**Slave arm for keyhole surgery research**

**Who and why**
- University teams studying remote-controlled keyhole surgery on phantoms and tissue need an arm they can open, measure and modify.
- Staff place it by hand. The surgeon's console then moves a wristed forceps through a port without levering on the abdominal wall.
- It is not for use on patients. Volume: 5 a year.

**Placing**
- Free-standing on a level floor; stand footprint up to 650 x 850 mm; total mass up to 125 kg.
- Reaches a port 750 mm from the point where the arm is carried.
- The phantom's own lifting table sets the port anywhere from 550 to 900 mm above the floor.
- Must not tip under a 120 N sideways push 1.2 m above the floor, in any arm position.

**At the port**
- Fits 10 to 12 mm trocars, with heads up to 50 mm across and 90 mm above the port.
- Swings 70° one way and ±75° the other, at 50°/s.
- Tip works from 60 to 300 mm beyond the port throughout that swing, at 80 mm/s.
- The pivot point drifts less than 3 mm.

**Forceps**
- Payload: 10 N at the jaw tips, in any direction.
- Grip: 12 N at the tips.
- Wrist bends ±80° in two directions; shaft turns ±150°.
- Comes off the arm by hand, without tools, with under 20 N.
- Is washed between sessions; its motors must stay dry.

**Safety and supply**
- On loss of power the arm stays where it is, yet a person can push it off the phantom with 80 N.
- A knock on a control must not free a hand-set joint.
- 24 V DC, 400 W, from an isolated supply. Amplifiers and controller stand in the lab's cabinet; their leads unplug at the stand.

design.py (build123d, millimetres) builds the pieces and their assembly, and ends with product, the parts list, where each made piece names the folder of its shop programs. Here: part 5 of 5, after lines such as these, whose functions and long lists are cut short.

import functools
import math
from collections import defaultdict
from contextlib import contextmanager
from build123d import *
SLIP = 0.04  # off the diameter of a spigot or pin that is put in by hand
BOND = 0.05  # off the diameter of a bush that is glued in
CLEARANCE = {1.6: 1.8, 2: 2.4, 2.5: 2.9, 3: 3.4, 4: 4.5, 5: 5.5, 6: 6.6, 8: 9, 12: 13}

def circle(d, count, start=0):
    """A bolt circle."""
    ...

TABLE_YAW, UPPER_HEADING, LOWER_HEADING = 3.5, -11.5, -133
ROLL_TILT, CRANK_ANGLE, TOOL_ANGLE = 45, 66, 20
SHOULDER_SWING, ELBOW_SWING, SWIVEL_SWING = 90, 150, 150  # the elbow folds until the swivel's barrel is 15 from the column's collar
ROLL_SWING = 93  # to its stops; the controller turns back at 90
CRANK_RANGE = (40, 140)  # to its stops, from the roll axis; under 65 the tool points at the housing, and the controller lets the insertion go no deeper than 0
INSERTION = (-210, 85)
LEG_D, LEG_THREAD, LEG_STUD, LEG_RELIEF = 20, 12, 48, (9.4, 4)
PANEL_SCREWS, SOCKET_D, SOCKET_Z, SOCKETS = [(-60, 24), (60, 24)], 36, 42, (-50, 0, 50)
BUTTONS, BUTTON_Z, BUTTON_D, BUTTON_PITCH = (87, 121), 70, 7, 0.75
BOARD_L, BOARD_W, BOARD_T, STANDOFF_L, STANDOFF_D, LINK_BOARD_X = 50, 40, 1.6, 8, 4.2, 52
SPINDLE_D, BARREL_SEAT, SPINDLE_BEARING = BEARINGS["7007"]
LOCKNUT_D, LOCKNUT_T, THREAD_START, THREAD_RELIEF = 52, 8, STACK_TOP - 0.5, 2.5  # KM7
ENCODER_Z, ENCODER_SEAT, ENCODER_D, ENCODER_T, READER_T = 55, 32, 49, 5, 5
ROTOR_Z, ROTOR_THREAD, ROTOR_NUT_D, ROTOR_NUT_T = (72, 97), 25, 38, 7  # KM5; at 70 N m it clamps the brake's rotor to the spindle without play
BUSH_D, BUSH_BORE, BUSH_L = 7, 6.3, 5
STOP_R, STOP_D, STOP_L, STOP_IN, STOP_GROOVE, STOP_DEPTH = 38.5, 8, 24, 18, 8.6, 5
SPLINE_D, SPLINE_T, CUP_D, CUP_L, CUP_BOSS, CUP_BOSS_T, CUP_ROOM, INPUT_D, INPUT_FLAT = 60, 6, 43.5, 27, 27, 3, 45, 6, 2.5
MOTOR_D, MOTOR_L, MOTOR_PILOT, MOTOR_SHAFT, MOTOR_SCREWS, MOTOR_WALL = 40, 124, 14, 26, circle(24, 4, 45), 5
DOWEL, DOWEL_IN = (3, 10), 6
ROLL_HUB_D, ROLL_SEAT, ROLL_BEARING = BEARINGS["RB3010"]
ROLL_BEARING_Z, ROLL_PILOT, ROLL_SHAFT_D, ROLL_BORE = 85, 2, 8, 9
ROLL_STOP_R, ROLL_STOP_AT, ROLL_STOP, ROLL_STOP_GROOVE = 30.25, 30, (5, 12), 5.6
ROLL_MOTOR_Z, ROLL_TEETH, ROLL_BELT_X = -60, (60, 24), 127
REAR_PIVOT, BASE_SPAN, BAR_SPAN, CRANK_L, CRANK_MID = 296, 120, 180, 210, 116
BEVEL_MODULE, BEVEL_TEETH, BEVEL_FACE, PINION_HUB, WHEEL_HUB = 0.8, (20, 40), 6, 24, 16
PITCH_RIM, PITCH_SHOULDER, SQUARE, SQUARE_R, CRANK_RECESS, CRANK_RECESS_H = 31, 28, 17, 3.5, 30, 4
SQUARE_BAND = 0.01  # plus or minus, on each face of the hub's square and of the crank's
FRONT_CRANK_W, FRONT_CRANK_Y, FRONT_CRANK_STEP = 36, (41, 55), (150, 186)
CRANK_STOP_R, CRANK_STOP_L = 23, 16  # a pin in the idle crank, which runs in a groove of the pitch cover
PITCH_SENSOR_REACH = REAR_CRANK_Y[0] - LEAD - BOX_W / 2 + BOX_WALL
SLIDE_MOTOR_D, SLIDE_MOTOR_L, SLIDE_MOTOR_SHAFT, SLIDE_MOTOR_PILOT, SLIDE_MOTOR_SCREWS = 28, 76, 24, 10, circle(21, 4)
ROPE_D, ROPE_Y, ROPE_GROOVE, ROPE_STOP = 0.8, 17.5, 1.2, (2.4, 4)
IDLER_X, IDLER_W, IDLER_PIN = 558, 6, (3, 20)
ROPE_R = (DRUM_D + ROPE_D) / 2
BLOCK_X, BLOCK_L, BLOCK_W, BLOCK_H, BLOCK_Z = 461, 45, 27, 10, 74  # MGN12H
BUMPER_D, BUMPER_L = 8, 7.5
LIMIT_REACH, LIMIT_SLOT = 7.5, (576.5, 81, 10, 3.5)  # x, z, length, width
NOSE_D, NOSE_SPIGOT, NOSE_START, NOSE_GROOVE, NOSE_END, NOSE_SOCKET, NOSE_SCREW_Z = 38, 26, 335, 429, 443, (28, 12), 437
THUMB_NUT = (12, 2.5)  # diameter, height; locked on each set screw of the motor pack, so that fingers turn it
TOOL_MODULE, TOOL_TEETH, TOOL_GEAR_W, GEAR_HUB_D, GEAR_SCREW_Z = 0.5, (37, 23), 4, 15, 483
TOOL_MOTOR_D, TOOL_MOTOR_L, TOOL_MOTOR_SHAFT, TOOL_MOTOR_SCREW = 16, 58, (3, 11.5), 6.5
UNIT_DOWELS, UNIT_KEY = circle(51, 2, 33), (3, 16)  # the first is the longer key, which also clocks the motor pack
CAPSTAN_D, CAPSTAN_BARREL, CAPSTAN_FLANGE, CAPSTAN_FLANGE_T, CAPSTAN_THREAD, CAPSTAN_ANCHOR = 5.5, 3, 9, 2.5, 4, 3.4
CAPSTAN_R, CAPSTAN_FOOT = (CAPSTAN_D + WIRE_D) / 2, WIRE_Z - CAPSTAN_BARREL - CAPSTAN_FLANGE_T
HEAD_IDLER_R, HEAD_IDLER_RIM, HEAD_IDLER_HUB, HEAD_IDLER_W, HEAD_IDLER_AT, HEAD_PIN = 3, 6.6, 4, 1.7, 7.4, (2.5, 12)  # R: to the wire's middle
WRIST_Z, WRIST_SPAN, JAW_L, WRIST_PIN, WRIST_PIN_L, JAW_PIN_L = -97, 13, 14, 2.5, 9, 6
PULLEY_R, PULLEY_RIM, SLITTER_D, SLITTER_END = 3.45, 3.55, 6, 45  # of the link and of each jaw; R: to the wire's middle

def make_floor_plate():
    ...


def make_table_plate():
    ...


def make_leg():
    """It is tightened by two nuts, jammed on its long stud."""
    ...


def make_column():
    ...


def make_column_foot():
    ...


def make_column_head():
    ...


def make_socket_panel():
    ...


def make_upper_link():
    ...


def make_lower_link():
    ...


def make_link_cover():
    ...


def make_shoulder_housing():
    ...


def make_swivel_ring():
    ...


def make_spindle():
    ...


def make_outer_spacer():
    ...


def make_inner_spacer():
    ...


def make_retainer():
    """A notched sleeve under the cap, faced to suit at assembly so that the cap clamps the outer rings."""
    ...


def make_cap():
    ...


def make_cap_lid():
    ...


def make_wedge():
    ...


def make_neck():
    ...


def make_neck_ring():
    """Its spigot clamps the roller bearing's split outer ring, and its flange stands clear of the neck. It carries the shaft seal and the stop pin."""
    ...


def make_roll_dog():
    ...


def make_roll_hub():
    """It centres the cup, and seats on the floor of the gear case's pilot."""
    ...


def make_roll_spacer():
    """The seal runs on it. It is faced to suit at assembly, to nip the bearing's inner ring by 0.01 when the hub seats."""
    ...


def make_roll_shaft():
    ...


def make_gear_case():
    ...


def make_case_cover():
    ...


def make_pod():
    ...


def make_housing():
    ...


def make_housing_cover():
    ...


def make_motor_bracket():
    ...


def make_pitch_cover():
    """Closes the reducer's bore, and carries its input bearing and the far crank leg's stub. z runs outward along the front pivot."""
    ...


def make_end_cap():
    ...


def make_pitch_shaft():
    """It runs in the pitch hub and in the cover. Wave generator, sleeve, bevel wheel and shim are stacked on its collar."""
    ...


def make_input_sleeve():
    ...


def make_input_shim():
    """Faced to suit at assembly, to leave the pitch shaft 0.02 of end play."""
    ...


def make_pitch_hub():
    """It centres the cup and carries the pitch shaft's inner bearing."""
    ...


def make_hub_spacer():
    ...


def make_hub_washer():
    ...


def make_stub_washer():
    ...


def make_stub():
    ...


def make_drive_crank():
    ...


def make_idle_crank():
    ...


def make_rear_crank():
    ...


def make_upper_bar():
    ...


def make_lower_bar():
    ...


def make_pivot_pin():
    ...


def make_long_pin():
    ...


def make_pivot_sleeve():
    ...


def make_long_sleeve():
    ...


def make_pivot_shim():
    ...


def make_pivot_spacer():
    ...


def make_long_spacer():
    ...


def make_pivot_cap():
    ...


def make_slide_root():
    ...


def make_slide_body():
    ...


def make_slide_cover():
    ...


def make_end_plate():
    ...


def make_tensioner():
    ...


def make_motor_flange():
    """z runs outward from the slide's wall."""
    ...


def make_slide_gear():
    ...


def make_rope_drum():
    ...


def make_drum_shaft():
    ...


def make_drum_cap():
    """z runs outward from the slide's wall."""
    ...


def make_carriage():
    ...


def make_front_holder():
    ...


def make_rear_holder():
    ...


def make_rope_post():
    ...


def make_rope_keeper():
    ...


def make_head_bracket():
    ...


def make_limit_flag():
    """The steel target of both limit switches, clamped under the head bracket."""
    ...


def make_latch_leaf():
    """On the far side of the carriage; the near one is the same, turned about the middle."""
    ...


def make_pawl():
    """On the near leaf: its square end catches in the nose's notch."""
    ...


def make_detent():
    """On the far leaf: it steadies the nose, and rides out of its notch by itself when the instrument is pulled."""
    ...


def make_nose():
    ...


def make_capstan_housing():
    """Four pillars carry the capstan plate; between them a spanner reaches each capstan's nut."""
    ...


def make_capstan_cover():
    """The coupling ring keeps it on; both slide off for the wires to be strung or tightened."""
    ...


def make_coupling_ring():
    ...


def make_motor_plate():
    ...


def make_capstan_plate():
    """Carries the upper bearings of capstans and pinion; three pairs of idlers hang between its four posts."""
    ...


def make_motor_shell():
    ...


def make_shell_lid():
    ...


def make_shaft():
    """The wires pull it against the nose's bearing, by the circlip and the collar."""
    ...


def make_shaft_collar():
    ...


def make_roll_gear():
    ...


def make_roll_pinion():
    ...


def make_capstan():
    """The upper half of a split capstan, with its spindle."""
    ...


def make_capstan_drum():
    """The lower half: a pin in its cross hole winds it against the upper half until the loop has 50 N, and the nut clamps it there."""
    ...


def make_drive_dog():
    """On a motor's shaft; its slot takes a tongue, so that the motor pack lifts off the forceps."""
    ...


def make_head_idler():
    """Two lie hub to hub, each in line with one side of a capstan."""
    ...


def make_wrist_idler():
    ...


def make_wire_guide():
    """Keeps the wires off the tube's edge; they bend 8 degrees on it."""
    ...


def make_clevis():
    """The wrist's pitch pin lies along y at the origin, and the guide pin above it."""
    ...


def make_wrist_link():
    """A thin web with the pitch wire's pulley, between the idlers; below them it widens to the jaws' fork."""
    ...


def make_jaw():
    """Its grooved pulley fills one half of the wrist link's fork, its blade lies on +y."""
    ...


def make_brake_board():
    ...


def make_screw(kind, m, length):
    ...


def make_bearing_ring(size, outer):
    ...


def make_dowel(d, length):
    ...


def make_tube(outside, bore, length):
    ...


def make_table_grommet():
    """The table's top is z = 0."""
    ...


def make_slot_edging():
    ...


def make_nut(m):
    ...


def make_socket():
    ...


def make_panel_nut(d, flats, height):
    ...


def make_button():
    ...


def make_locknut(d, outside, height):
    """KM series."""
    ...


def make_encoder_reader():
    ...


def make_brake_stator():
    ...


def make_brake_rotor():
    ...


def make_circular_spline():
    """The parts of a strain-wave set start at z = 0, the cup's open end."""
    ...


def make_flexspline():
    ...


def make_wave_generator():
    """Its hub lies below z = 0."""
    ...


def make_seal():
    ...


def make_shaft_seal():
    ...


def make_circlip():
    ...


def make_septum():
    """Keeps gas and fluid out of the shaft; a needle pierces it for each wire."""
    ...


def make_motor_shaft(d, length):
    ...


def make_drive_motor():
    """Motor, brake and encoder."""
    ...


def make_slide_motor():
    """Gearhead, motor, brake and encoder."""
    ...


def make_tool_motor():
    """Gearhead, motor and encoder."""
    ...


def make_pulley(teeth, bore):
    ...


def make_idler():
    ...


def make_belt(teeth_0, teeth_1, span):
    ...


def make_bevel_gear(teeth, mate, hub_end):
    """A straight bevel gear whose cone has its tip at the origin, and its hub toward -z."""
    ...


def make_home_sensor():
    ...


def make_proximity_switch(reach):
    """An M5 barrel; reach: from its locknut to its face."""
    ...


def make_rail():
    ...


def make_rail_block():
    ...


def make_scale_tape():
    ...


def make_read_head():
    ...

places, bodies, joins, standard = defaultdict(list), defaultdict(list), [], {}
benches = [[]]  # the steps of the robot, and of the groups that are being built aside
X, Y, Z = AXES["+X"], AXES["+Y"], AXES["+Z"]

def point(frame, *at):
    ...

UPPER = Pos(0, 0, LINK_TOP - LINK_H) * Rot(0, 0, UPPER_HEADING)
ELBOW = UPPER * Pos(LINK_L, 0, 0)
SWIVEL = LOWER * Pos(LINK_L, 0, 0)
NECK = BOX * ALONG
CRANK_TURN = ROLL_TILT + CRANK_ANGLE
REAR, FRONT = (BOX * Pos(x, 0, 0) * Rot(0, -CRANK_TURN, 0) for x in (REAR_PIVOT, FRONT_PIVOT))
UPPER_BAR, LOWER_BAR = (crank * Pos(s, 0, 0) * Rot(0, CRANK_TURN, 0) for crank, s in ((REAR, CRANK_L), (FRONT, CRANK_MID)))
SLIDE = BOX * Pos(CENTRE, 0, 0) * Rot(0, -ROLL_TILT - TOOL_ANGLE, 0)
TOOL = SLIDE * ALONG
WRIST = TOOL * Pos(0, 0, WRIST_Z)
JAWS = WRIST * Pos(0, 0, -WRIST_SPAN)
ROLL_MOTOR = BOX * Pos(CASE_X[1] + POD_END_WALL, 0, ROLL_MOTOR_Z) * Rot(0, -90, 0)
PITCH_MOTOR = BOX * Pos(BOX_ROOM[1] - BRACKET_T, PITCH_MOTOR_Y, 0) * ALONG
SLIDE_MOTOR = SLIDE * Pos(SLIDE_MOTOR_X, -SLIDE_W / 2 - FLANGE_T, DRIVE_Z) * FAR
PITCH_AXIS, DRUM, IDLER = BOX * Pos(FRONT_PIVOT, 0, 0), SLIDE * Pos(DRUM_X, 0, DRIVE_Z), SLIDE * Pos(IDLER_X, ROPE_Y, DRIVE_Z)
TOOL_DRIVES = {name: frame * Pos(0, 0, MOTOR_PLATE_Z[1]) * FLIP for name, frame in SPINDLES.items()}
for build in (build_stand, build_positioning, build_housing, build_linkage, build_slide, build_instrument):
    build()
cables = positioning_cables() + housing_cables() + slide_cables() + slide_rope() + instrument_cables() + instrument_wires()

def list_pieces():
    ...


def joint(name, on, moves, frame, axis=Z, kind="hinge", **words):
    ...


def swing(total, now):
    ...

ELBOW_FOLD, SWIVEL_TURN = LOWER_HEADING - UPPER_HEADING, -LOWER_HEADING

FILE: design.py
joints = [
    # The friction brakes close without power, at any angle, and hold 25 N m, twice what 10 N at the tip asks at full reach; 60 N at the slide pushes through them
    joint("shoulder", "stand", "upper link", UPPER, range=swing(SHOULDER_SWING, UPPER_HEADING), holds_by=["Brake-1", "Brake rotor-1"]),
    joint("elbow", "upper link", "lower link", ELBOW, range=swing(ELBOW_SWING, ELBOW_FOLD), holds_by=["Brake-2", "Brake rotor-2"], after={"swivel": -SWIVEL_TURN}),
    joint("swivel", "lower link", "wedge", SWIVEL, range=swing(SWIVEL_SWING, SWIVEL_TURN), holds_by=["Brake-3", "Brake rotor-3"], after={"elbow": -ELBOW_FOLD}),
    joint("roll", "wedge", "housing", NECK * Pos(0, 0, ROLL_BEARING_Z + ROLL_BEARING / 2), range=swing(ROLL_SWING, 0)),
    joint("roll input", "housing", "roll input", NECK * Pos(0, 0, ROLL_BELT_X)),
    joint("roll rotor", "housing", "roll rotor", ROLL_MOTOR, -Z),
    joint("pitch", "housing", "front crank", FRONT, -Y, range=[end - CRANK_TURN for end in CRANK_RANGE]),
    joint("pitch input", "housing", "pitch input", FRONT, -Y),
    joint("pitch rotor", "housing", "pitch rotor", PITCH_MOTOR),
    joint("rear crank", "housing", "rear crank", REAR, -Y),
    joint("upper bar", "front crank", "upper bar", FRONT * Pos(CRANK_L, 0, 0), -Y),
    joint("lower bar", "front crank", "lower bar", LOWER_BAR, -Y),
    joint("slide tilt", "upper bar", "slide", UPPER_BAR * Pos(BASE_SPAN + BAR_SPAN, 0, 0), -Y),
    joint("insertion", "slide", "carriage", SLIDE * Pos(BLOCK_X, 0, BLOCK_Z), X, "slide", range=list(INSERTION), after={"pitch": -TOOL_ANGLE}),
    joint("drum", "slide", "drum", DRUM, Y),
    joint("idler", "slide", "idler", IDLER, Y),
    joint("slide rotor", "slide", "slide rotor", SLIDE_MOTOR),
    joint("tool roll", "carriage", "shaft", TOOL * Pos(0, 0, NOSE_END), range=[-180, 180]),
    joint("wrist pitch", "shaft", "wrist", WRIST, Y, range=[-90, 90]),
    joint("wrist yaw", "wrist", "yaw jaw", JAWS, X, range=[-90, 90]),
    joint("grip", "yaw jaw", "grip jaw", JAWS, -X, range=[0, 60]),
    *[joint(name, "carriage", name, frame, -Z) for name, frame in TOOL_DRIVES.items()],
]
ranges = {j["name"]: j.get("range") for j in joints}
DRUM_TURNS = -math.degrees(1 / ROPE_R)  # degrees a millimetre
WIRE_RATIO = PULLEY_R / CAPSTAN_R
SQUARE_MIDDLE = (sum(FRONT_CRANK_Y) - CRANK_RECESS_H) / 2

if __name__ == "__main__":
    assembly = Compound(children=[
        places["Floor plate"][0] * make_floor_plate(),  # Floor plate-1
        *[at * make_leg() for at in places["Leg"]],  # Leg
        places["Socket panel"][0] * make_socket_panel(),  # Socket panel-1
        *[at * make_socket() for at in places["Socket"]],  # Socket
        *[at * make_panel_nut(SOCKET_D, 41, 4) for at in places["Socket nut"]],  # Socket nut
        places["Table plate"][0] * make_table_plate(),  # Table plate-1
        places["Table grommet"][0] * make_table_grommet(),  # Table grommet-1
        *[at * make_tube(24, 13, 2.5) for at in places["Leg washer"]],  # Leg washer
        *[at * make_nut(LEG_THREAD) for at in places["Leg nut"]],  # Leg nut
        places["Column foot"][0] * make_column_foot(),  # Column foot-1
        places["Column"][0] * make_column(),  # Column-1
        places["Column head"][0] * make_column_head(),  # Column head-1
        places["Upper link"][0] * make_upper_link(),  # Upper link-1
        *[at * make_dowel(STOP_D, STOP_L) for at in places["Stop pin"]],  # Stop pin
        *[at * make_spindle() for at in places["Spindle"]],  # Spindle
        places["Shoulder housing"][0] * make_shoulder_housing(),  # Shoulder housing-1
        *[at * make_bearing_ring("7007", True) for at in places["Bearing 7007 outer"]],  # Bearing 7007 outer
        *[at * make_bearing_ring("7007", False) for at in places["Bearing 7007 inner"]],  # Bearing 7007 inner
        *[at * make_inner_spacer() for at in places["Inner spacer"]],  # Inner spacer
        *[at * make_outer_spacer() for at in places["Outer spacer"]],  # Outer spacer
        *[at * make_locknut(SPINDLE_D, LOCKNUT_D, LOCKNUT_T) for at in places["Locknut"]],  # Locknut
        *[at * make_tube(ENCODER_D, ENCODER_SEAT, ENCODER_T) for at in places["Encoder ring"]],  # Encoder ring
        *[at * make_retainer() for at in places["Retainer"]],  # Retainer
        *[at * make_cap() for at in places["Cap"]],  # Cap
        *[at * make_tube(BUSH_D - BOND, BUSH_BORE, BUSH_L) for at in places["Cable bush"]],  # Cable bush
        *[at * make_encoder_reader() for at in places["Encoder reader"]],  # Encoder reader
        *[at * make_brake_stator() for at in places["Brake"]],  # Brake
        *[at * make_brake_rotor() for at in places["Brake rotor"]],  # Brake rotor
        *[at * make_locknut(ROTOR_THREAD, ROTOR_NUT_D, ROTOR_NUT_T) for at in places["Rotor nut"]],  # Rotor nut
        *[at * make_cap_lid() for at in places["Cap lid"]],  # Cap lid
        places["Lower link"][0] * make_lower_link(),  # Lower link-1
        *[at * make_button() for at in places["Release button"]],  # Release button
        *[at * make_panel_nut(BUTTON_D, 9, 1.8) for at in places["Button nut"]],  # Button nut
        *[at * make_link_cover() for at in places["Link cover"]],  # Link cover
        *[at * make_tube(STANDOFF_D, 3, STANDOFF_L) for at in places["Standoff"]],  # Standoff
        *[at * make_brake_board() for at in places["Brake board"]],  # Brake board
        places["Wedge"][0] * make_wedge(),  # Wedge-1
        places["Swivel ring"][0] * make_swivel_ring(),  # Swivel ring-1
        places["Housing"][0] * make_housing(),  # Housing-1
        places["Pod"][0] * make_pod(),  # Pod-1
        *[at * make_drive_motor() for at in places["Drive motor"]],  # Drive motor
        *[at * make_motor_shaft(INPUT_D, MOTOR_SHAFT) for at in places["Drive motor rotor"]],  # Drive motor rotor
        places["Pitch hub"][0] * make_pitch_hub(),  # Pitch hub-1
        places["Bearing 6805 outer"][0] * make_bearing_ring("6805", True),  # Bearing 6805 outer-1
        places["Bearing 6805 inner"][0] * make_bearing_ring("6805", False),  # Bearing 6805 inner-1
        *[at * make_flexspline() for at in places["Flexspline"]],  # Flexspline
        *[at * make_circular_spline() for at in places["Circular spline"]],  # Circular spline
        places["Pitch shaft"][0] * make_pitch_shaft(),  # Pitch shaft-1
        *[at * make_wave_generator() for at in places["Wave generator"]],  # Wave generator
        places["Input sleeve"][0] * make_input_sleeve(),  # Input sleeve-1
        places["Input shim"][0] * make_input_shim(),  # Input shim-1
        places["Pitch sensor"][0] * make_proximity_switch(PITCH_SENSOR_REACH),  # Pitch sensor-1
        places["Motor bracket"][0] * make_motor_bracket(),  # Motor bracket-1
        places["Bevel pinion"][0] * make_bevel_gear(*BEVEL_TEETH, PINION_HUB),  # Bevel pinion-1
        places["Bevel wheel"][0] * make_bevel_gear(*BEVEL_TEETH[::-1], WHEEL_HUB),  # Bevel wheel-1
        places["Pitch cover"][0] * make_pitch_cover(),  # Pitch cover-1
        *[at * make_bearing_ring("686", True) for at in places["Bearing 686 outer"]],  # Bearing 686 outer
        *[at * make_bearing_ring("686", False) for at in places["Bearing 686 inner"]],  # Bearing 686 inner
        places["End cap"][0] * make_end_cap(),  # End cap-1
        places["Roll shaft"][0] * make_roll_shaft(),  # Roll shaft-1
        places["Roll pulley"][0] * make_pulley(ROLL_TEETH[0], ROLL_SHAFT_D),  # Roll pulley-1
        places["Roll belt"][0] * make_belt(*ROLL_TEETH, -ROLL_MOTOR_Z),  # Roll belt-1
        places["Motor pulley"][0] * make_pulley(ROLL_TEETH[1], INPUT_D),  # Motor pulley-1
        *[at * make_dowel(*DOWEL) for at in places["Dowel"]],  # Dowel
        places["Gear case"][0] * make_gear_case(),  # Gear case-1
        places["Home sensor"][0] * make_home_sensor(),  # Home sensor-1
        places["Neck"][0] * make_neck(),  # Neck-1
        places["Bearing RB3010 outer"][0] * make_bearing_ring("RB3010", True),  # Bearing RB3010 outer-1
        places["Bearing RB3010 inner"][0] * make_bearing_ring("RB3010", False),  # Bearing RB3010 inner-1
        places["Neck ring"][0] * make_neck_ring(),  # Neck ring-1
        places["Roll seal"][0] * make_shaft_seal(),  # Roll seal-1
        places["Roll stop pin"][0] * make_dowel(*ROLL_STOP),  # Roll stop pin-1
        places["Roll hub"][0] * make_roll_hub(),  # Roll hub-1
        places["Roll spacer"][0] * make_roll_spacer(),  # Roll spacer-1
        places["Neck seal"][0] * make_seal(),  # Neck seal-1
        places["Case cover"][0] * make_case_cover(),  # Case cover-1
        places["Housing cover"][0] * make_housing_cover(),  # Housing cover-1
        places["Slot edging"][0] * make_slot_edging(),  # Slot edging-1
        places["Roll dog"][0] * make_roll_dog(),  # Roll dog-1
        places["Hub spacer"][0] * make_hub_spacer(),  # Hub spacer-1
        places["Drive crank"][0] * make_drive_crank(),  # Drive crank-1
        places["Hub washer"][0] * make_hub_washer(),  # Hub washer-1
        *[at * make_stub() for at in places["Stub"]],  # Stub
        *[at * make_rear_crank() for at in places["Rear crank"]],  # Rear crank
        *[at * make_bearing_ring("6900", True) for at in places["Bearing 6900 outer"]],  # Bearing 6900 outer
        *[at * make_bearing_ring("6900", False) for at in places["Bearing 6900 inner"]],  # Bearing 6900 inner
        *[at * make_stub_washer() for at in places["Stub washer"]],  # Stub washer
        *[at * make_pivot_pin() for at in places["Pivot pin"]],  # Pivot pin
        *[at * make_pivot_cap() for at in places["Pivot cap"]],  # Pivot cap
        *[at * make_pivot_shim() for at in places["Pivot shim"]],  # Pivot shim
        places["Long pin"][0] * make_long_pin(),  # Long pin-1
        *[at * make_pivot_spacer() for at in places["Pivot spacer"]],  # Pivot spacer
        places["Upper bar"][0] * make_upper_bar(),  # Upper bar-1
        *[at * make_pivot_sleeve() for at in places["Pivot sleeve"]],  # Pivot sleeve
        places["Lower bar"][0] * make_lower_bar(),  # Lower bar-1
        places["Long sleeve"][0] * make_long_sleeve(),  # Long sleeve-1
        places["Long spacer"][0] * make_long_spacer(),  # Long spacer-1
        places["Idle crank"][0] * make_idle_crank(),  # Idle crank-1
        places["Crank stop pin"][0] * make_dowel(STOP_D, CRANK_STOP_L),  # Crank stop pin-1
        places["Slide body"][0] * make_slide_body(),  # Slide body-1
        places["Rail"][0] * make_rail(),  # Rail-1
        places["Rail block"][0] * make_rail_block(),  # Rail block-1
        *[at * make_tube(BUMPER_D, CLEARANCE[3], BUMPER_L) for at in places["Bumper"]],  # Bumper
        *[at * make_proximity_switch(LIMIT_REACH) for at in places["Limit switch"]],  # Limit switch
        places["Scale tape"][0] * make_scale_tape(),  # Scale tape-1
        places["Carriage"][0] * make_carriage(),  # Carriage-1
        places["Front holder"][0] * make_front_holder(),  # Front holder-1
        places["Rear holder"][0] * make_rear_holder(),  # Rear holder-1
        places["Rope post"][0] * make_rope_post(),  # Rope post-1
        *[at * make_tube(ROPE_STOP[0], ROPE_D, ROPE_STOP[1]) for at in places["Rope stop"]],  # Rope stop
        places["Rope keeper"][0] * make_rope_keeper(),  # Rope keeper-1
        places["Limit flag"][0] * make_limit_flag(),  # Limit flag-1
        places["Head bracket"][0] * make_head_bracket(),  # Head bracket-1
        places["Read head"][0] * make_read_head(),  # Read head-1
        places["Motor flange"][0] * make_motor_flange(),  # Motor flange-1
        places["Slide motor"][0] * make_slide_motor(),  # Slide motor-1
        places["Slide motor rotor"][0] * make_motor_shaft(INPUT_D, SLIDE_MOTOR_SHAFT),  # Slide motor rotor-1
        *[at * make_slide_gear() for at in places["Slide gear"]],  # Slide gear
        places["Rope drum"][0] * make_rope_drum(),  # Rope drum-1
        places["Drum shaft"][0] * make_drum_shaft(),  # Drum shaft-1
        *[at * make_drum_cap() for at in places["Drum cap"]],  # Drum cap
        places["Tensioner"][0] * make_tensioner(),  # Tensioner-1
        places["Idler hub"][0] * make_tube(6, IDLER_PIN[0], IDLER_W + 0.9),  # Idler hub-1
        places["Idler"][0] * make_idler(),  # Idler-1
        places["Idler pin"][0] * make_dowel(*IDLER_PIN),  # Idler pin-1
        places["End plate"][0] * make_end_plate(),  # End plate-1
        *[at * make_nut(3) for at in places["Jam nut"]],  # Jam nut
        places["Slide root"][0] * make_slide_root(),  # Slide root-1
        places["Slide cover"][0] * make_slide_cover(),  # Slide cover-1
        places["Nose"][0] * make_nose(),  # Nose-1
        places["Bearing 6800 outer"][0] * make_bearing_ring("6800", True),  # Bearing 6800 outer-1
        places["Bearing 6800 inner"][0] * make_bearing_ring("6800", False),  # Bearing 6800 inner-1
        places["Capstan housing"][0] * make_capstan_housing(),  # Capstan housing-1
        places["Shaft"][0] * make_shaft(),  # Shaft-1
        places["Roll gear"][0] * make_roll_gear(),  # Roll gear-1
        places["Wire guide"][0] * make_wire_guide(),  # Wire guide-1
        places["Shaft collar"][0] * make_shaft_collar(),  # Shaft collar-1
        places["Circlip"][0] * make_circlip(),  # Circlip-1
        places["Septum"][0] * make_septum(),  # Septum-1
        places["Clevis"][0] * make_clevis(),  # Clevis-1
        places["Wrist link"][0] * make_wrist_link(),  # Wrist link-1
        *[at * make_wrist_idler() for at in places["Wrist idler"]],  # Wrist idler
        *[at * make_dowel(WRIST_PIN, WRIST_PIN_L) for at in places["Wrist pin"]],  # Wrist pin
        *[at * make_jaw() for at in places["Jaw"]],  # Jaw
        places["Jaw pin"][0] * make_dowel(WRIST_PIN, JAW_PIN_L),  # Jaw pin-1
        places["Coupling ring"][0] * make_coupling_ring(),  # Coupling ring-1
        *[at * make_tube(THUMB_NUT[0], 3, THUMB_NUT[1]) for at in places["Thumb nut"]],  # Thumb nut
        places["Motor plate"][0] * make_motor_plate(),  # Motor plate-1
        *[at * make_tool_motor() for at in places["Tool motor"]],  # Tool motor
        *[at * make_motor_shaft(*TOOL_MOTOR_SHAFT) for at in places["Tool motor rotor"]],  # Tool motor rotor
        *[at * make_drive_dog() for at in places["Drive dog"]],  # Drive dog
        *[at * make_bearing_ring("683", True) for at in places["Bearing 683 outer"]],  # Bearing 683 outer
        *[at * make_bearing_ring("683", False) for at in places["Bearing 683 inner"]],  # Bearing 683 inner
        *[at * make_capstan() for at in places["Capstan"]],  # Capstan
        *[at * make_capstan_drum() for at in places["Capstan drum"]],  # Capstan drum
        *[at * make_nut(CAPSTAN_THREAD) for at in places["Capstan nut"]],  # Capstan nut
        places["Capstan plate"][0] * make_capstan_plate(),  # Capstan plate-1
        places["Key pin"][0] * make_dowel(*UNIT_KEY),  # Key pin-1
        *[at * make_head_idler() for at in places["Head idler"]],  # Head idler
        *[at * make_dowel(*HEAD_PIN) for at in places["Head pin"]],  # Head pin
        places["Capstan cover"][0] * make_capstan_cover(),  # Capstan cover-1
        places["Roll pinion"][0] * make_roll_pinion(),  # Roll pinion-1
        places["Motor shell"][0] * make_motor_shell(),  # Motor shell-1
        places["Shell lid"][0] * make_shell_lid(),  # Shell lid-1
        *[at * make_latch_leaf() for at in places["Latch leaf"]],  # Latch leaf
        places["Pawl"][0] * make_pawl(),  # Pawl-1
        places["Detent"][0] * make_detent(),  # Detent-1
        *[at * make_screw("Button", 3, 4) for at in places["Button screw M3x4"]],  # Button screw M3x4
        *[at * make_screw("Button", 3, 6) for at in places["Button screw M3x6"]],  # Button screw M3x6
        *[at * make_screw("Button", 3, 12) for at in places["Button screw M3x12"]],  # Button screw M3x12
        *[at * make_screw("Button", 4, 6) for at in places["Button screw M4x6"]],  # Button screw M4x6
        *[at * make_screw("Cap", 1.6, 6) for at in places["Cap screw M1.6x6"]],  # Cap screw M1.6x6
        *[at * make_screw("Cap", 2, 10) for at in places["Cap screw M2x10"]],  # Cap screw M2x10
        *[at * make_screw("Cap", 2, 12) for at in places["Cap screw M2x12"]],  # Cap screw M2x12
        *[at * make_screw("Cap", 2.5, 6) for at in places["Cap screw M2.5x6"]],  # Cap screw M2.5x6
        *[at * make_screw("Cap", 2.5, 8) for at in places["Cap screw M2.5x8"]],  # Cap screw M2.5x8
        *[at * make_screw("Cap", 2.5, 10) for at in places["Cap screw M2.5x10"]],  # Cap screw M2.5x10
        *[at * make_screw("Cap", 2.5, 20) for at in places["Cap screw M2.5x20"]],  # Cap screw M2.5x20
        *[at * make_screw("Cap", 3, 8) for at in places["Cap screw M3x8"]],  # Cap screw M3x8
        *[at * make_screw("Cap", 3, 10) for at in places["Cap screw M3x10"]],  # Cap screw M3x10
        *[at * make_screw("Cap", 3, 12) for at in places["Cap screw M3x12"]],  # Cap screw M3x12
        *[at * make_screw("Cap", 3, 16) for at in places["Cap screw M3x16"]],  # Cap screw M3x16
        *[at * make_screw("Cap", 3, 25) for at in places["Cap screw M3x25"]],  # Cap screw M3x25
        *[at * make_screw("Cap", 4, 8) for at in places["Cap screw M4x8"]],  # Cap screw M4x8
        *[at * make_screw("Cap", 4, 10) for at in places["Cap screw M4x10"]],  # Cap screw M4x10
        *[at * make_screw("Cap", 4, 12) for at in places["Cap screw M4x12"]],  # Cap screw M4x12
        *[at * make_screw("Cap", 4, 16) for at in places["Cap screw M4x16"]],  # Cap screw M4x16
        *[at * make_screw("Cap", 4, 25) for at in places["Cap screw M4x25"]],  # Cap screw M4x25
        *[at * make_screw("Cap", 4, 35) for at in places["Cap screw M4x35"]],  # Cap screw M4x35
        *[at * make_screw("Cap", 4, 40) for at in places["Cap screw M4x40"]],  # Cap screw M4x40
        *[at * make_screw("Cap", 5, 12) for at in places["Cap screw M5x12"]],  # Cap screw M5x12
        *[at * make_screw("Cap", 5, 16) for at in places["Cap screw M5x16"]],  # Cap screw M5x16
        *[at * make_screw("Cap", 5, 20) for at in places["Cap screw M5x20"]],  # Cap screw M5x20
        *[at * make_screw("Cap", 8, 20) for at in places["Cap screw M8x20"]],  # Cap screw M8x20
        *[at * make_screw("Flat", 2.5, 6) for at in places["Flat screw M2.5x6"]],  # Flat screw M2.5x6
        *[at * make_screw("Flat", 2.5, 8) for at in places["Flat screw M2.5x8"]],  # Flat screw M2.5x8
        *[at * make_screw("Flat", 2.5, 10) for at in places["Flat screw M2.5x10"]],  # Flat screw M2.5x10
        *[at * make_screw("Flat", 2.5, 25) for at in places["Flat screw M2.5x25"]],  # Flat screw M2.5x25
        *[at * make_screw("Flat", 3, 8) for at in places["Flat screw M3x8"]],  # Flat screw M3x8
        *[at * make_screw("Flat", 3, 12) for at in places["Flat screw M3x12"]],  # Flat screw M3x12
        *[at * make_screw("Flat", 4, 10) for at in places["Flat screw M4x10"]],  # Flat screw M4x10
        *[at * make_screw("Flat", 4, 12) for at in places["Flat screw M4x12"]],  # Flat screw M4x12
        *[at * make_screw("Flat", 5, 20) for at in places["Flat screw M5x20"]],  # Flat screw M5x20
        *[at * make_screw("Flat", 6, 12) for at in places["Flat screw M6x12"]],  # Flat screw M6x12
        *[at * make_screw("Set", 2.5, 3) for at in places["Set screw M2.5x3"]],  # Set screw M2.5x3
        *[at * make_screw("Set", 3, 3) for at in places["Set screw M3x3"]],  # Set screw M3x3
        *[at * make_screw("Set", 3, 4) for at in places["Set screw M3x4"]],  # Set screw M3x4
        *[at * make_screw("Set", 3, 5) for at in places["Set screw M3x5"]],  # Set screw M3x5

        *[at * make_screw("Set", 3, 8) for at in places["Set screw M3x8"]],  # Set screw M3x8
        *[at * make_screw("Set", 4, 5) for at in places["Set screw M4x5"]],  # Set screw M4x5
    ])

    product = {
        "name": "Surgical robot arm",
        "yearly": 5,
        "pieces": list_pieces(),
        "bodies": dict(bodies),
        "joins": joins,
        "joints": joints,
        "stops": [{"joint": name, "at": end, "between": pair} for name, pair in (("shoulder", ["Stop pin-2", "Upper link-1"]), ("elbow", ["Stop pin-1", "Lower link-1"]), ("swivel", ["Stop pin-3", "Swivel ring-1"]),
                                                                              ("roll", ["Roll stop pin-1", "Gear case-1"]), ("pitch", ["Crank stop pin-1", "Pitch cover-1"])) for end in ranges[name]]
        + [{"joint": "insertion", "at": end, "between": ["Rail block-1", f"Bumper-{k}"]} for k, end in enumerate(INSERTION, 1)],
        "loops": [{"between": ["rear crank", "upper bar"], "at": point(UPPER_BAR), "axis": [0, 1, 0]}, {"between": ["lower bar", "slide"], "at": point(LOWER_BAR, BAR_SPAN, 0, 0), "axis": [0, 1, 0]}],
        "couples": [
            {"follows": "roll input", "drive": "roll", "ratio": -101, "between": ["Wave generator-2", "Flexspline-2"], "unit": True},
            {"follows": "roll rotor", "drive": "roll input", "between": ["Motor pulley-1", "Roll pulley-1"], "belt": "Roll belt-1"},
            {"follows": "pitch input", "drive": "pitch", "ratio": -100, "between": ["Wave generator-1", "Flexspline-1"], "unit": True},
            {"follows": "pitch rotor", "drive": "pitch input", "ratio": -BEVEL_TEETH[1] / BEVEL_TEETH[0], "between": ["Bevel pinion-1", "Bevel wheel-1"]},
            {"follows": "drum", "drive": "insertion", "ratio": DRUM_TURNS, "cable": True},
            {"follows": "slide rotor", "drive": "drum", "ratio": -1, "between": ["Slide gear-1", "Slide gear-2"]},
            {"follows": "roll pinion", "drive": "tool roll", "ratio": -TOOL_TEETH[0] / TOOL_TEETH[1], "between": ["Roll pinion-1", "Roll gear-1"]},
            # Each jaw has a capstan of its own; the controller also turns both by 2.2 / 3 of the wrist's pitch, for the wire that rolls over the idlers. One joint a capstan
            {"follows": "pitch capstan", "drive": "wrist pitch", "ratio": WIRE_RATIO, "cable": True},
            {"follows": "yaw capstan", "drive": "wrist yaw", "ratio": WIRE_RATIO, "cable": True},
            {"follows": "grip capstan", "drive": "grip", "ratio": WIRE_RATIO, "cable": True},
        ],
        # Roll 0.18 N m x 2.5 x 101 x 0.65 and pitch 0.18 x 2 x 100 x 0.68, held to the reducers' 24 N m; insertion 0.8 N m x 0.9 on the 11.4 mm drum;
        # instrument 0.4 N m (0.6 peak) x 1.61 x 0.85 for its roll, x 1.15 x 0.87 for the wrist (one idler), x 1.15 x 0.77 for a jaw (three idlers).
        # The payload is 10 N at the tip of the jaws: 0.27 N m at the wrist, 0.14 at a jaw.
        "drives": [
            {"joint": "roll", "by": ["Drive motor-1", "Drive motor rotor-1"], "rated": 24, "peak": 54, "speed": 60, "brake": True},
            {"joint": "pitch", "by": ["Drive motor-2", "Drive motor rotor-2"], "rated": 24, "peak": 54, "speed": 60, "brake": True},
            {"joint": "insertion", "by": ["Slide motor-1", "Slide motor rotor-1"], "rated": 60, "peak": 100, "speed": 100, "brake": True},
            {"joint": "tool roll", "by": ["Tool motor-1", "Tool motor rotor-1"], "rated": 0.52, "peak": 0.78, "speed": 180},
            {"joint": "wrist pitch", "by": ["Tool motor-2", "Tool motor rotor-2"], "rated": 0.4, "peak": 0.6, "speed": 180},
            {"joint": "wrist yaw", "by": ["Tool motor-3", "Tool motor rotor-3"], "rated": 0.35, "peak": 0.52, "speed": 180},
            {"joint": "grip", "by": ["Tool motor-4", "Tool motor rotor-4"], "rated": 0.35, "peak": 0.52, "speed": 180, "with": "wrist yaw"},
        ],
        "tools": [{"on": "Jaw-1", "at": point(JAWS, 0, 0, -JAW_L), "payload_kg": 1}],
        "tolerances": {
            "Pitch hub": {"general": "ISO 2768-mK", "features": [{"at": [x, y, SQUARE_MIDDLE], "place": SQUARE_BAND} for x, y in circle(SQUARE - SLIP, 4)]},
            "Drive crank": {"general": "ISO 2768-mK", "features": [{"at": [x, SQUARE_MIDDLE, z], "place": SQUARE_BAND} for x, z in circle(SQUARE, 4)]},
        },
        "cables": cables,
        "order": benches[0],
        "show": [
            {"move": {"shoulder": -15, "elbow": 40, "swivel": -30, "pitch": 28, "insertion": 60}, "seconds": 1.5},
            {"move": {"insertion": -120, "roll": 30, "grip": 45}, "seconds": 1.2},
            {"move": {"roll": -35, "pitch": -10, "tool roll": 120, "wrist pitch": 50, "wrist yaw": 30}, "seconds": 1.3},
            {"move": {"grip": 0, "wrist pitch": -30}, "seconds": 0.6},
            {"move": {name: 0 for name, span in ranges.items() if span}, "seconds": 1.6},
        ],
        "spec": {"grams": 110000, "volts": 24, "watts": 400},
    }
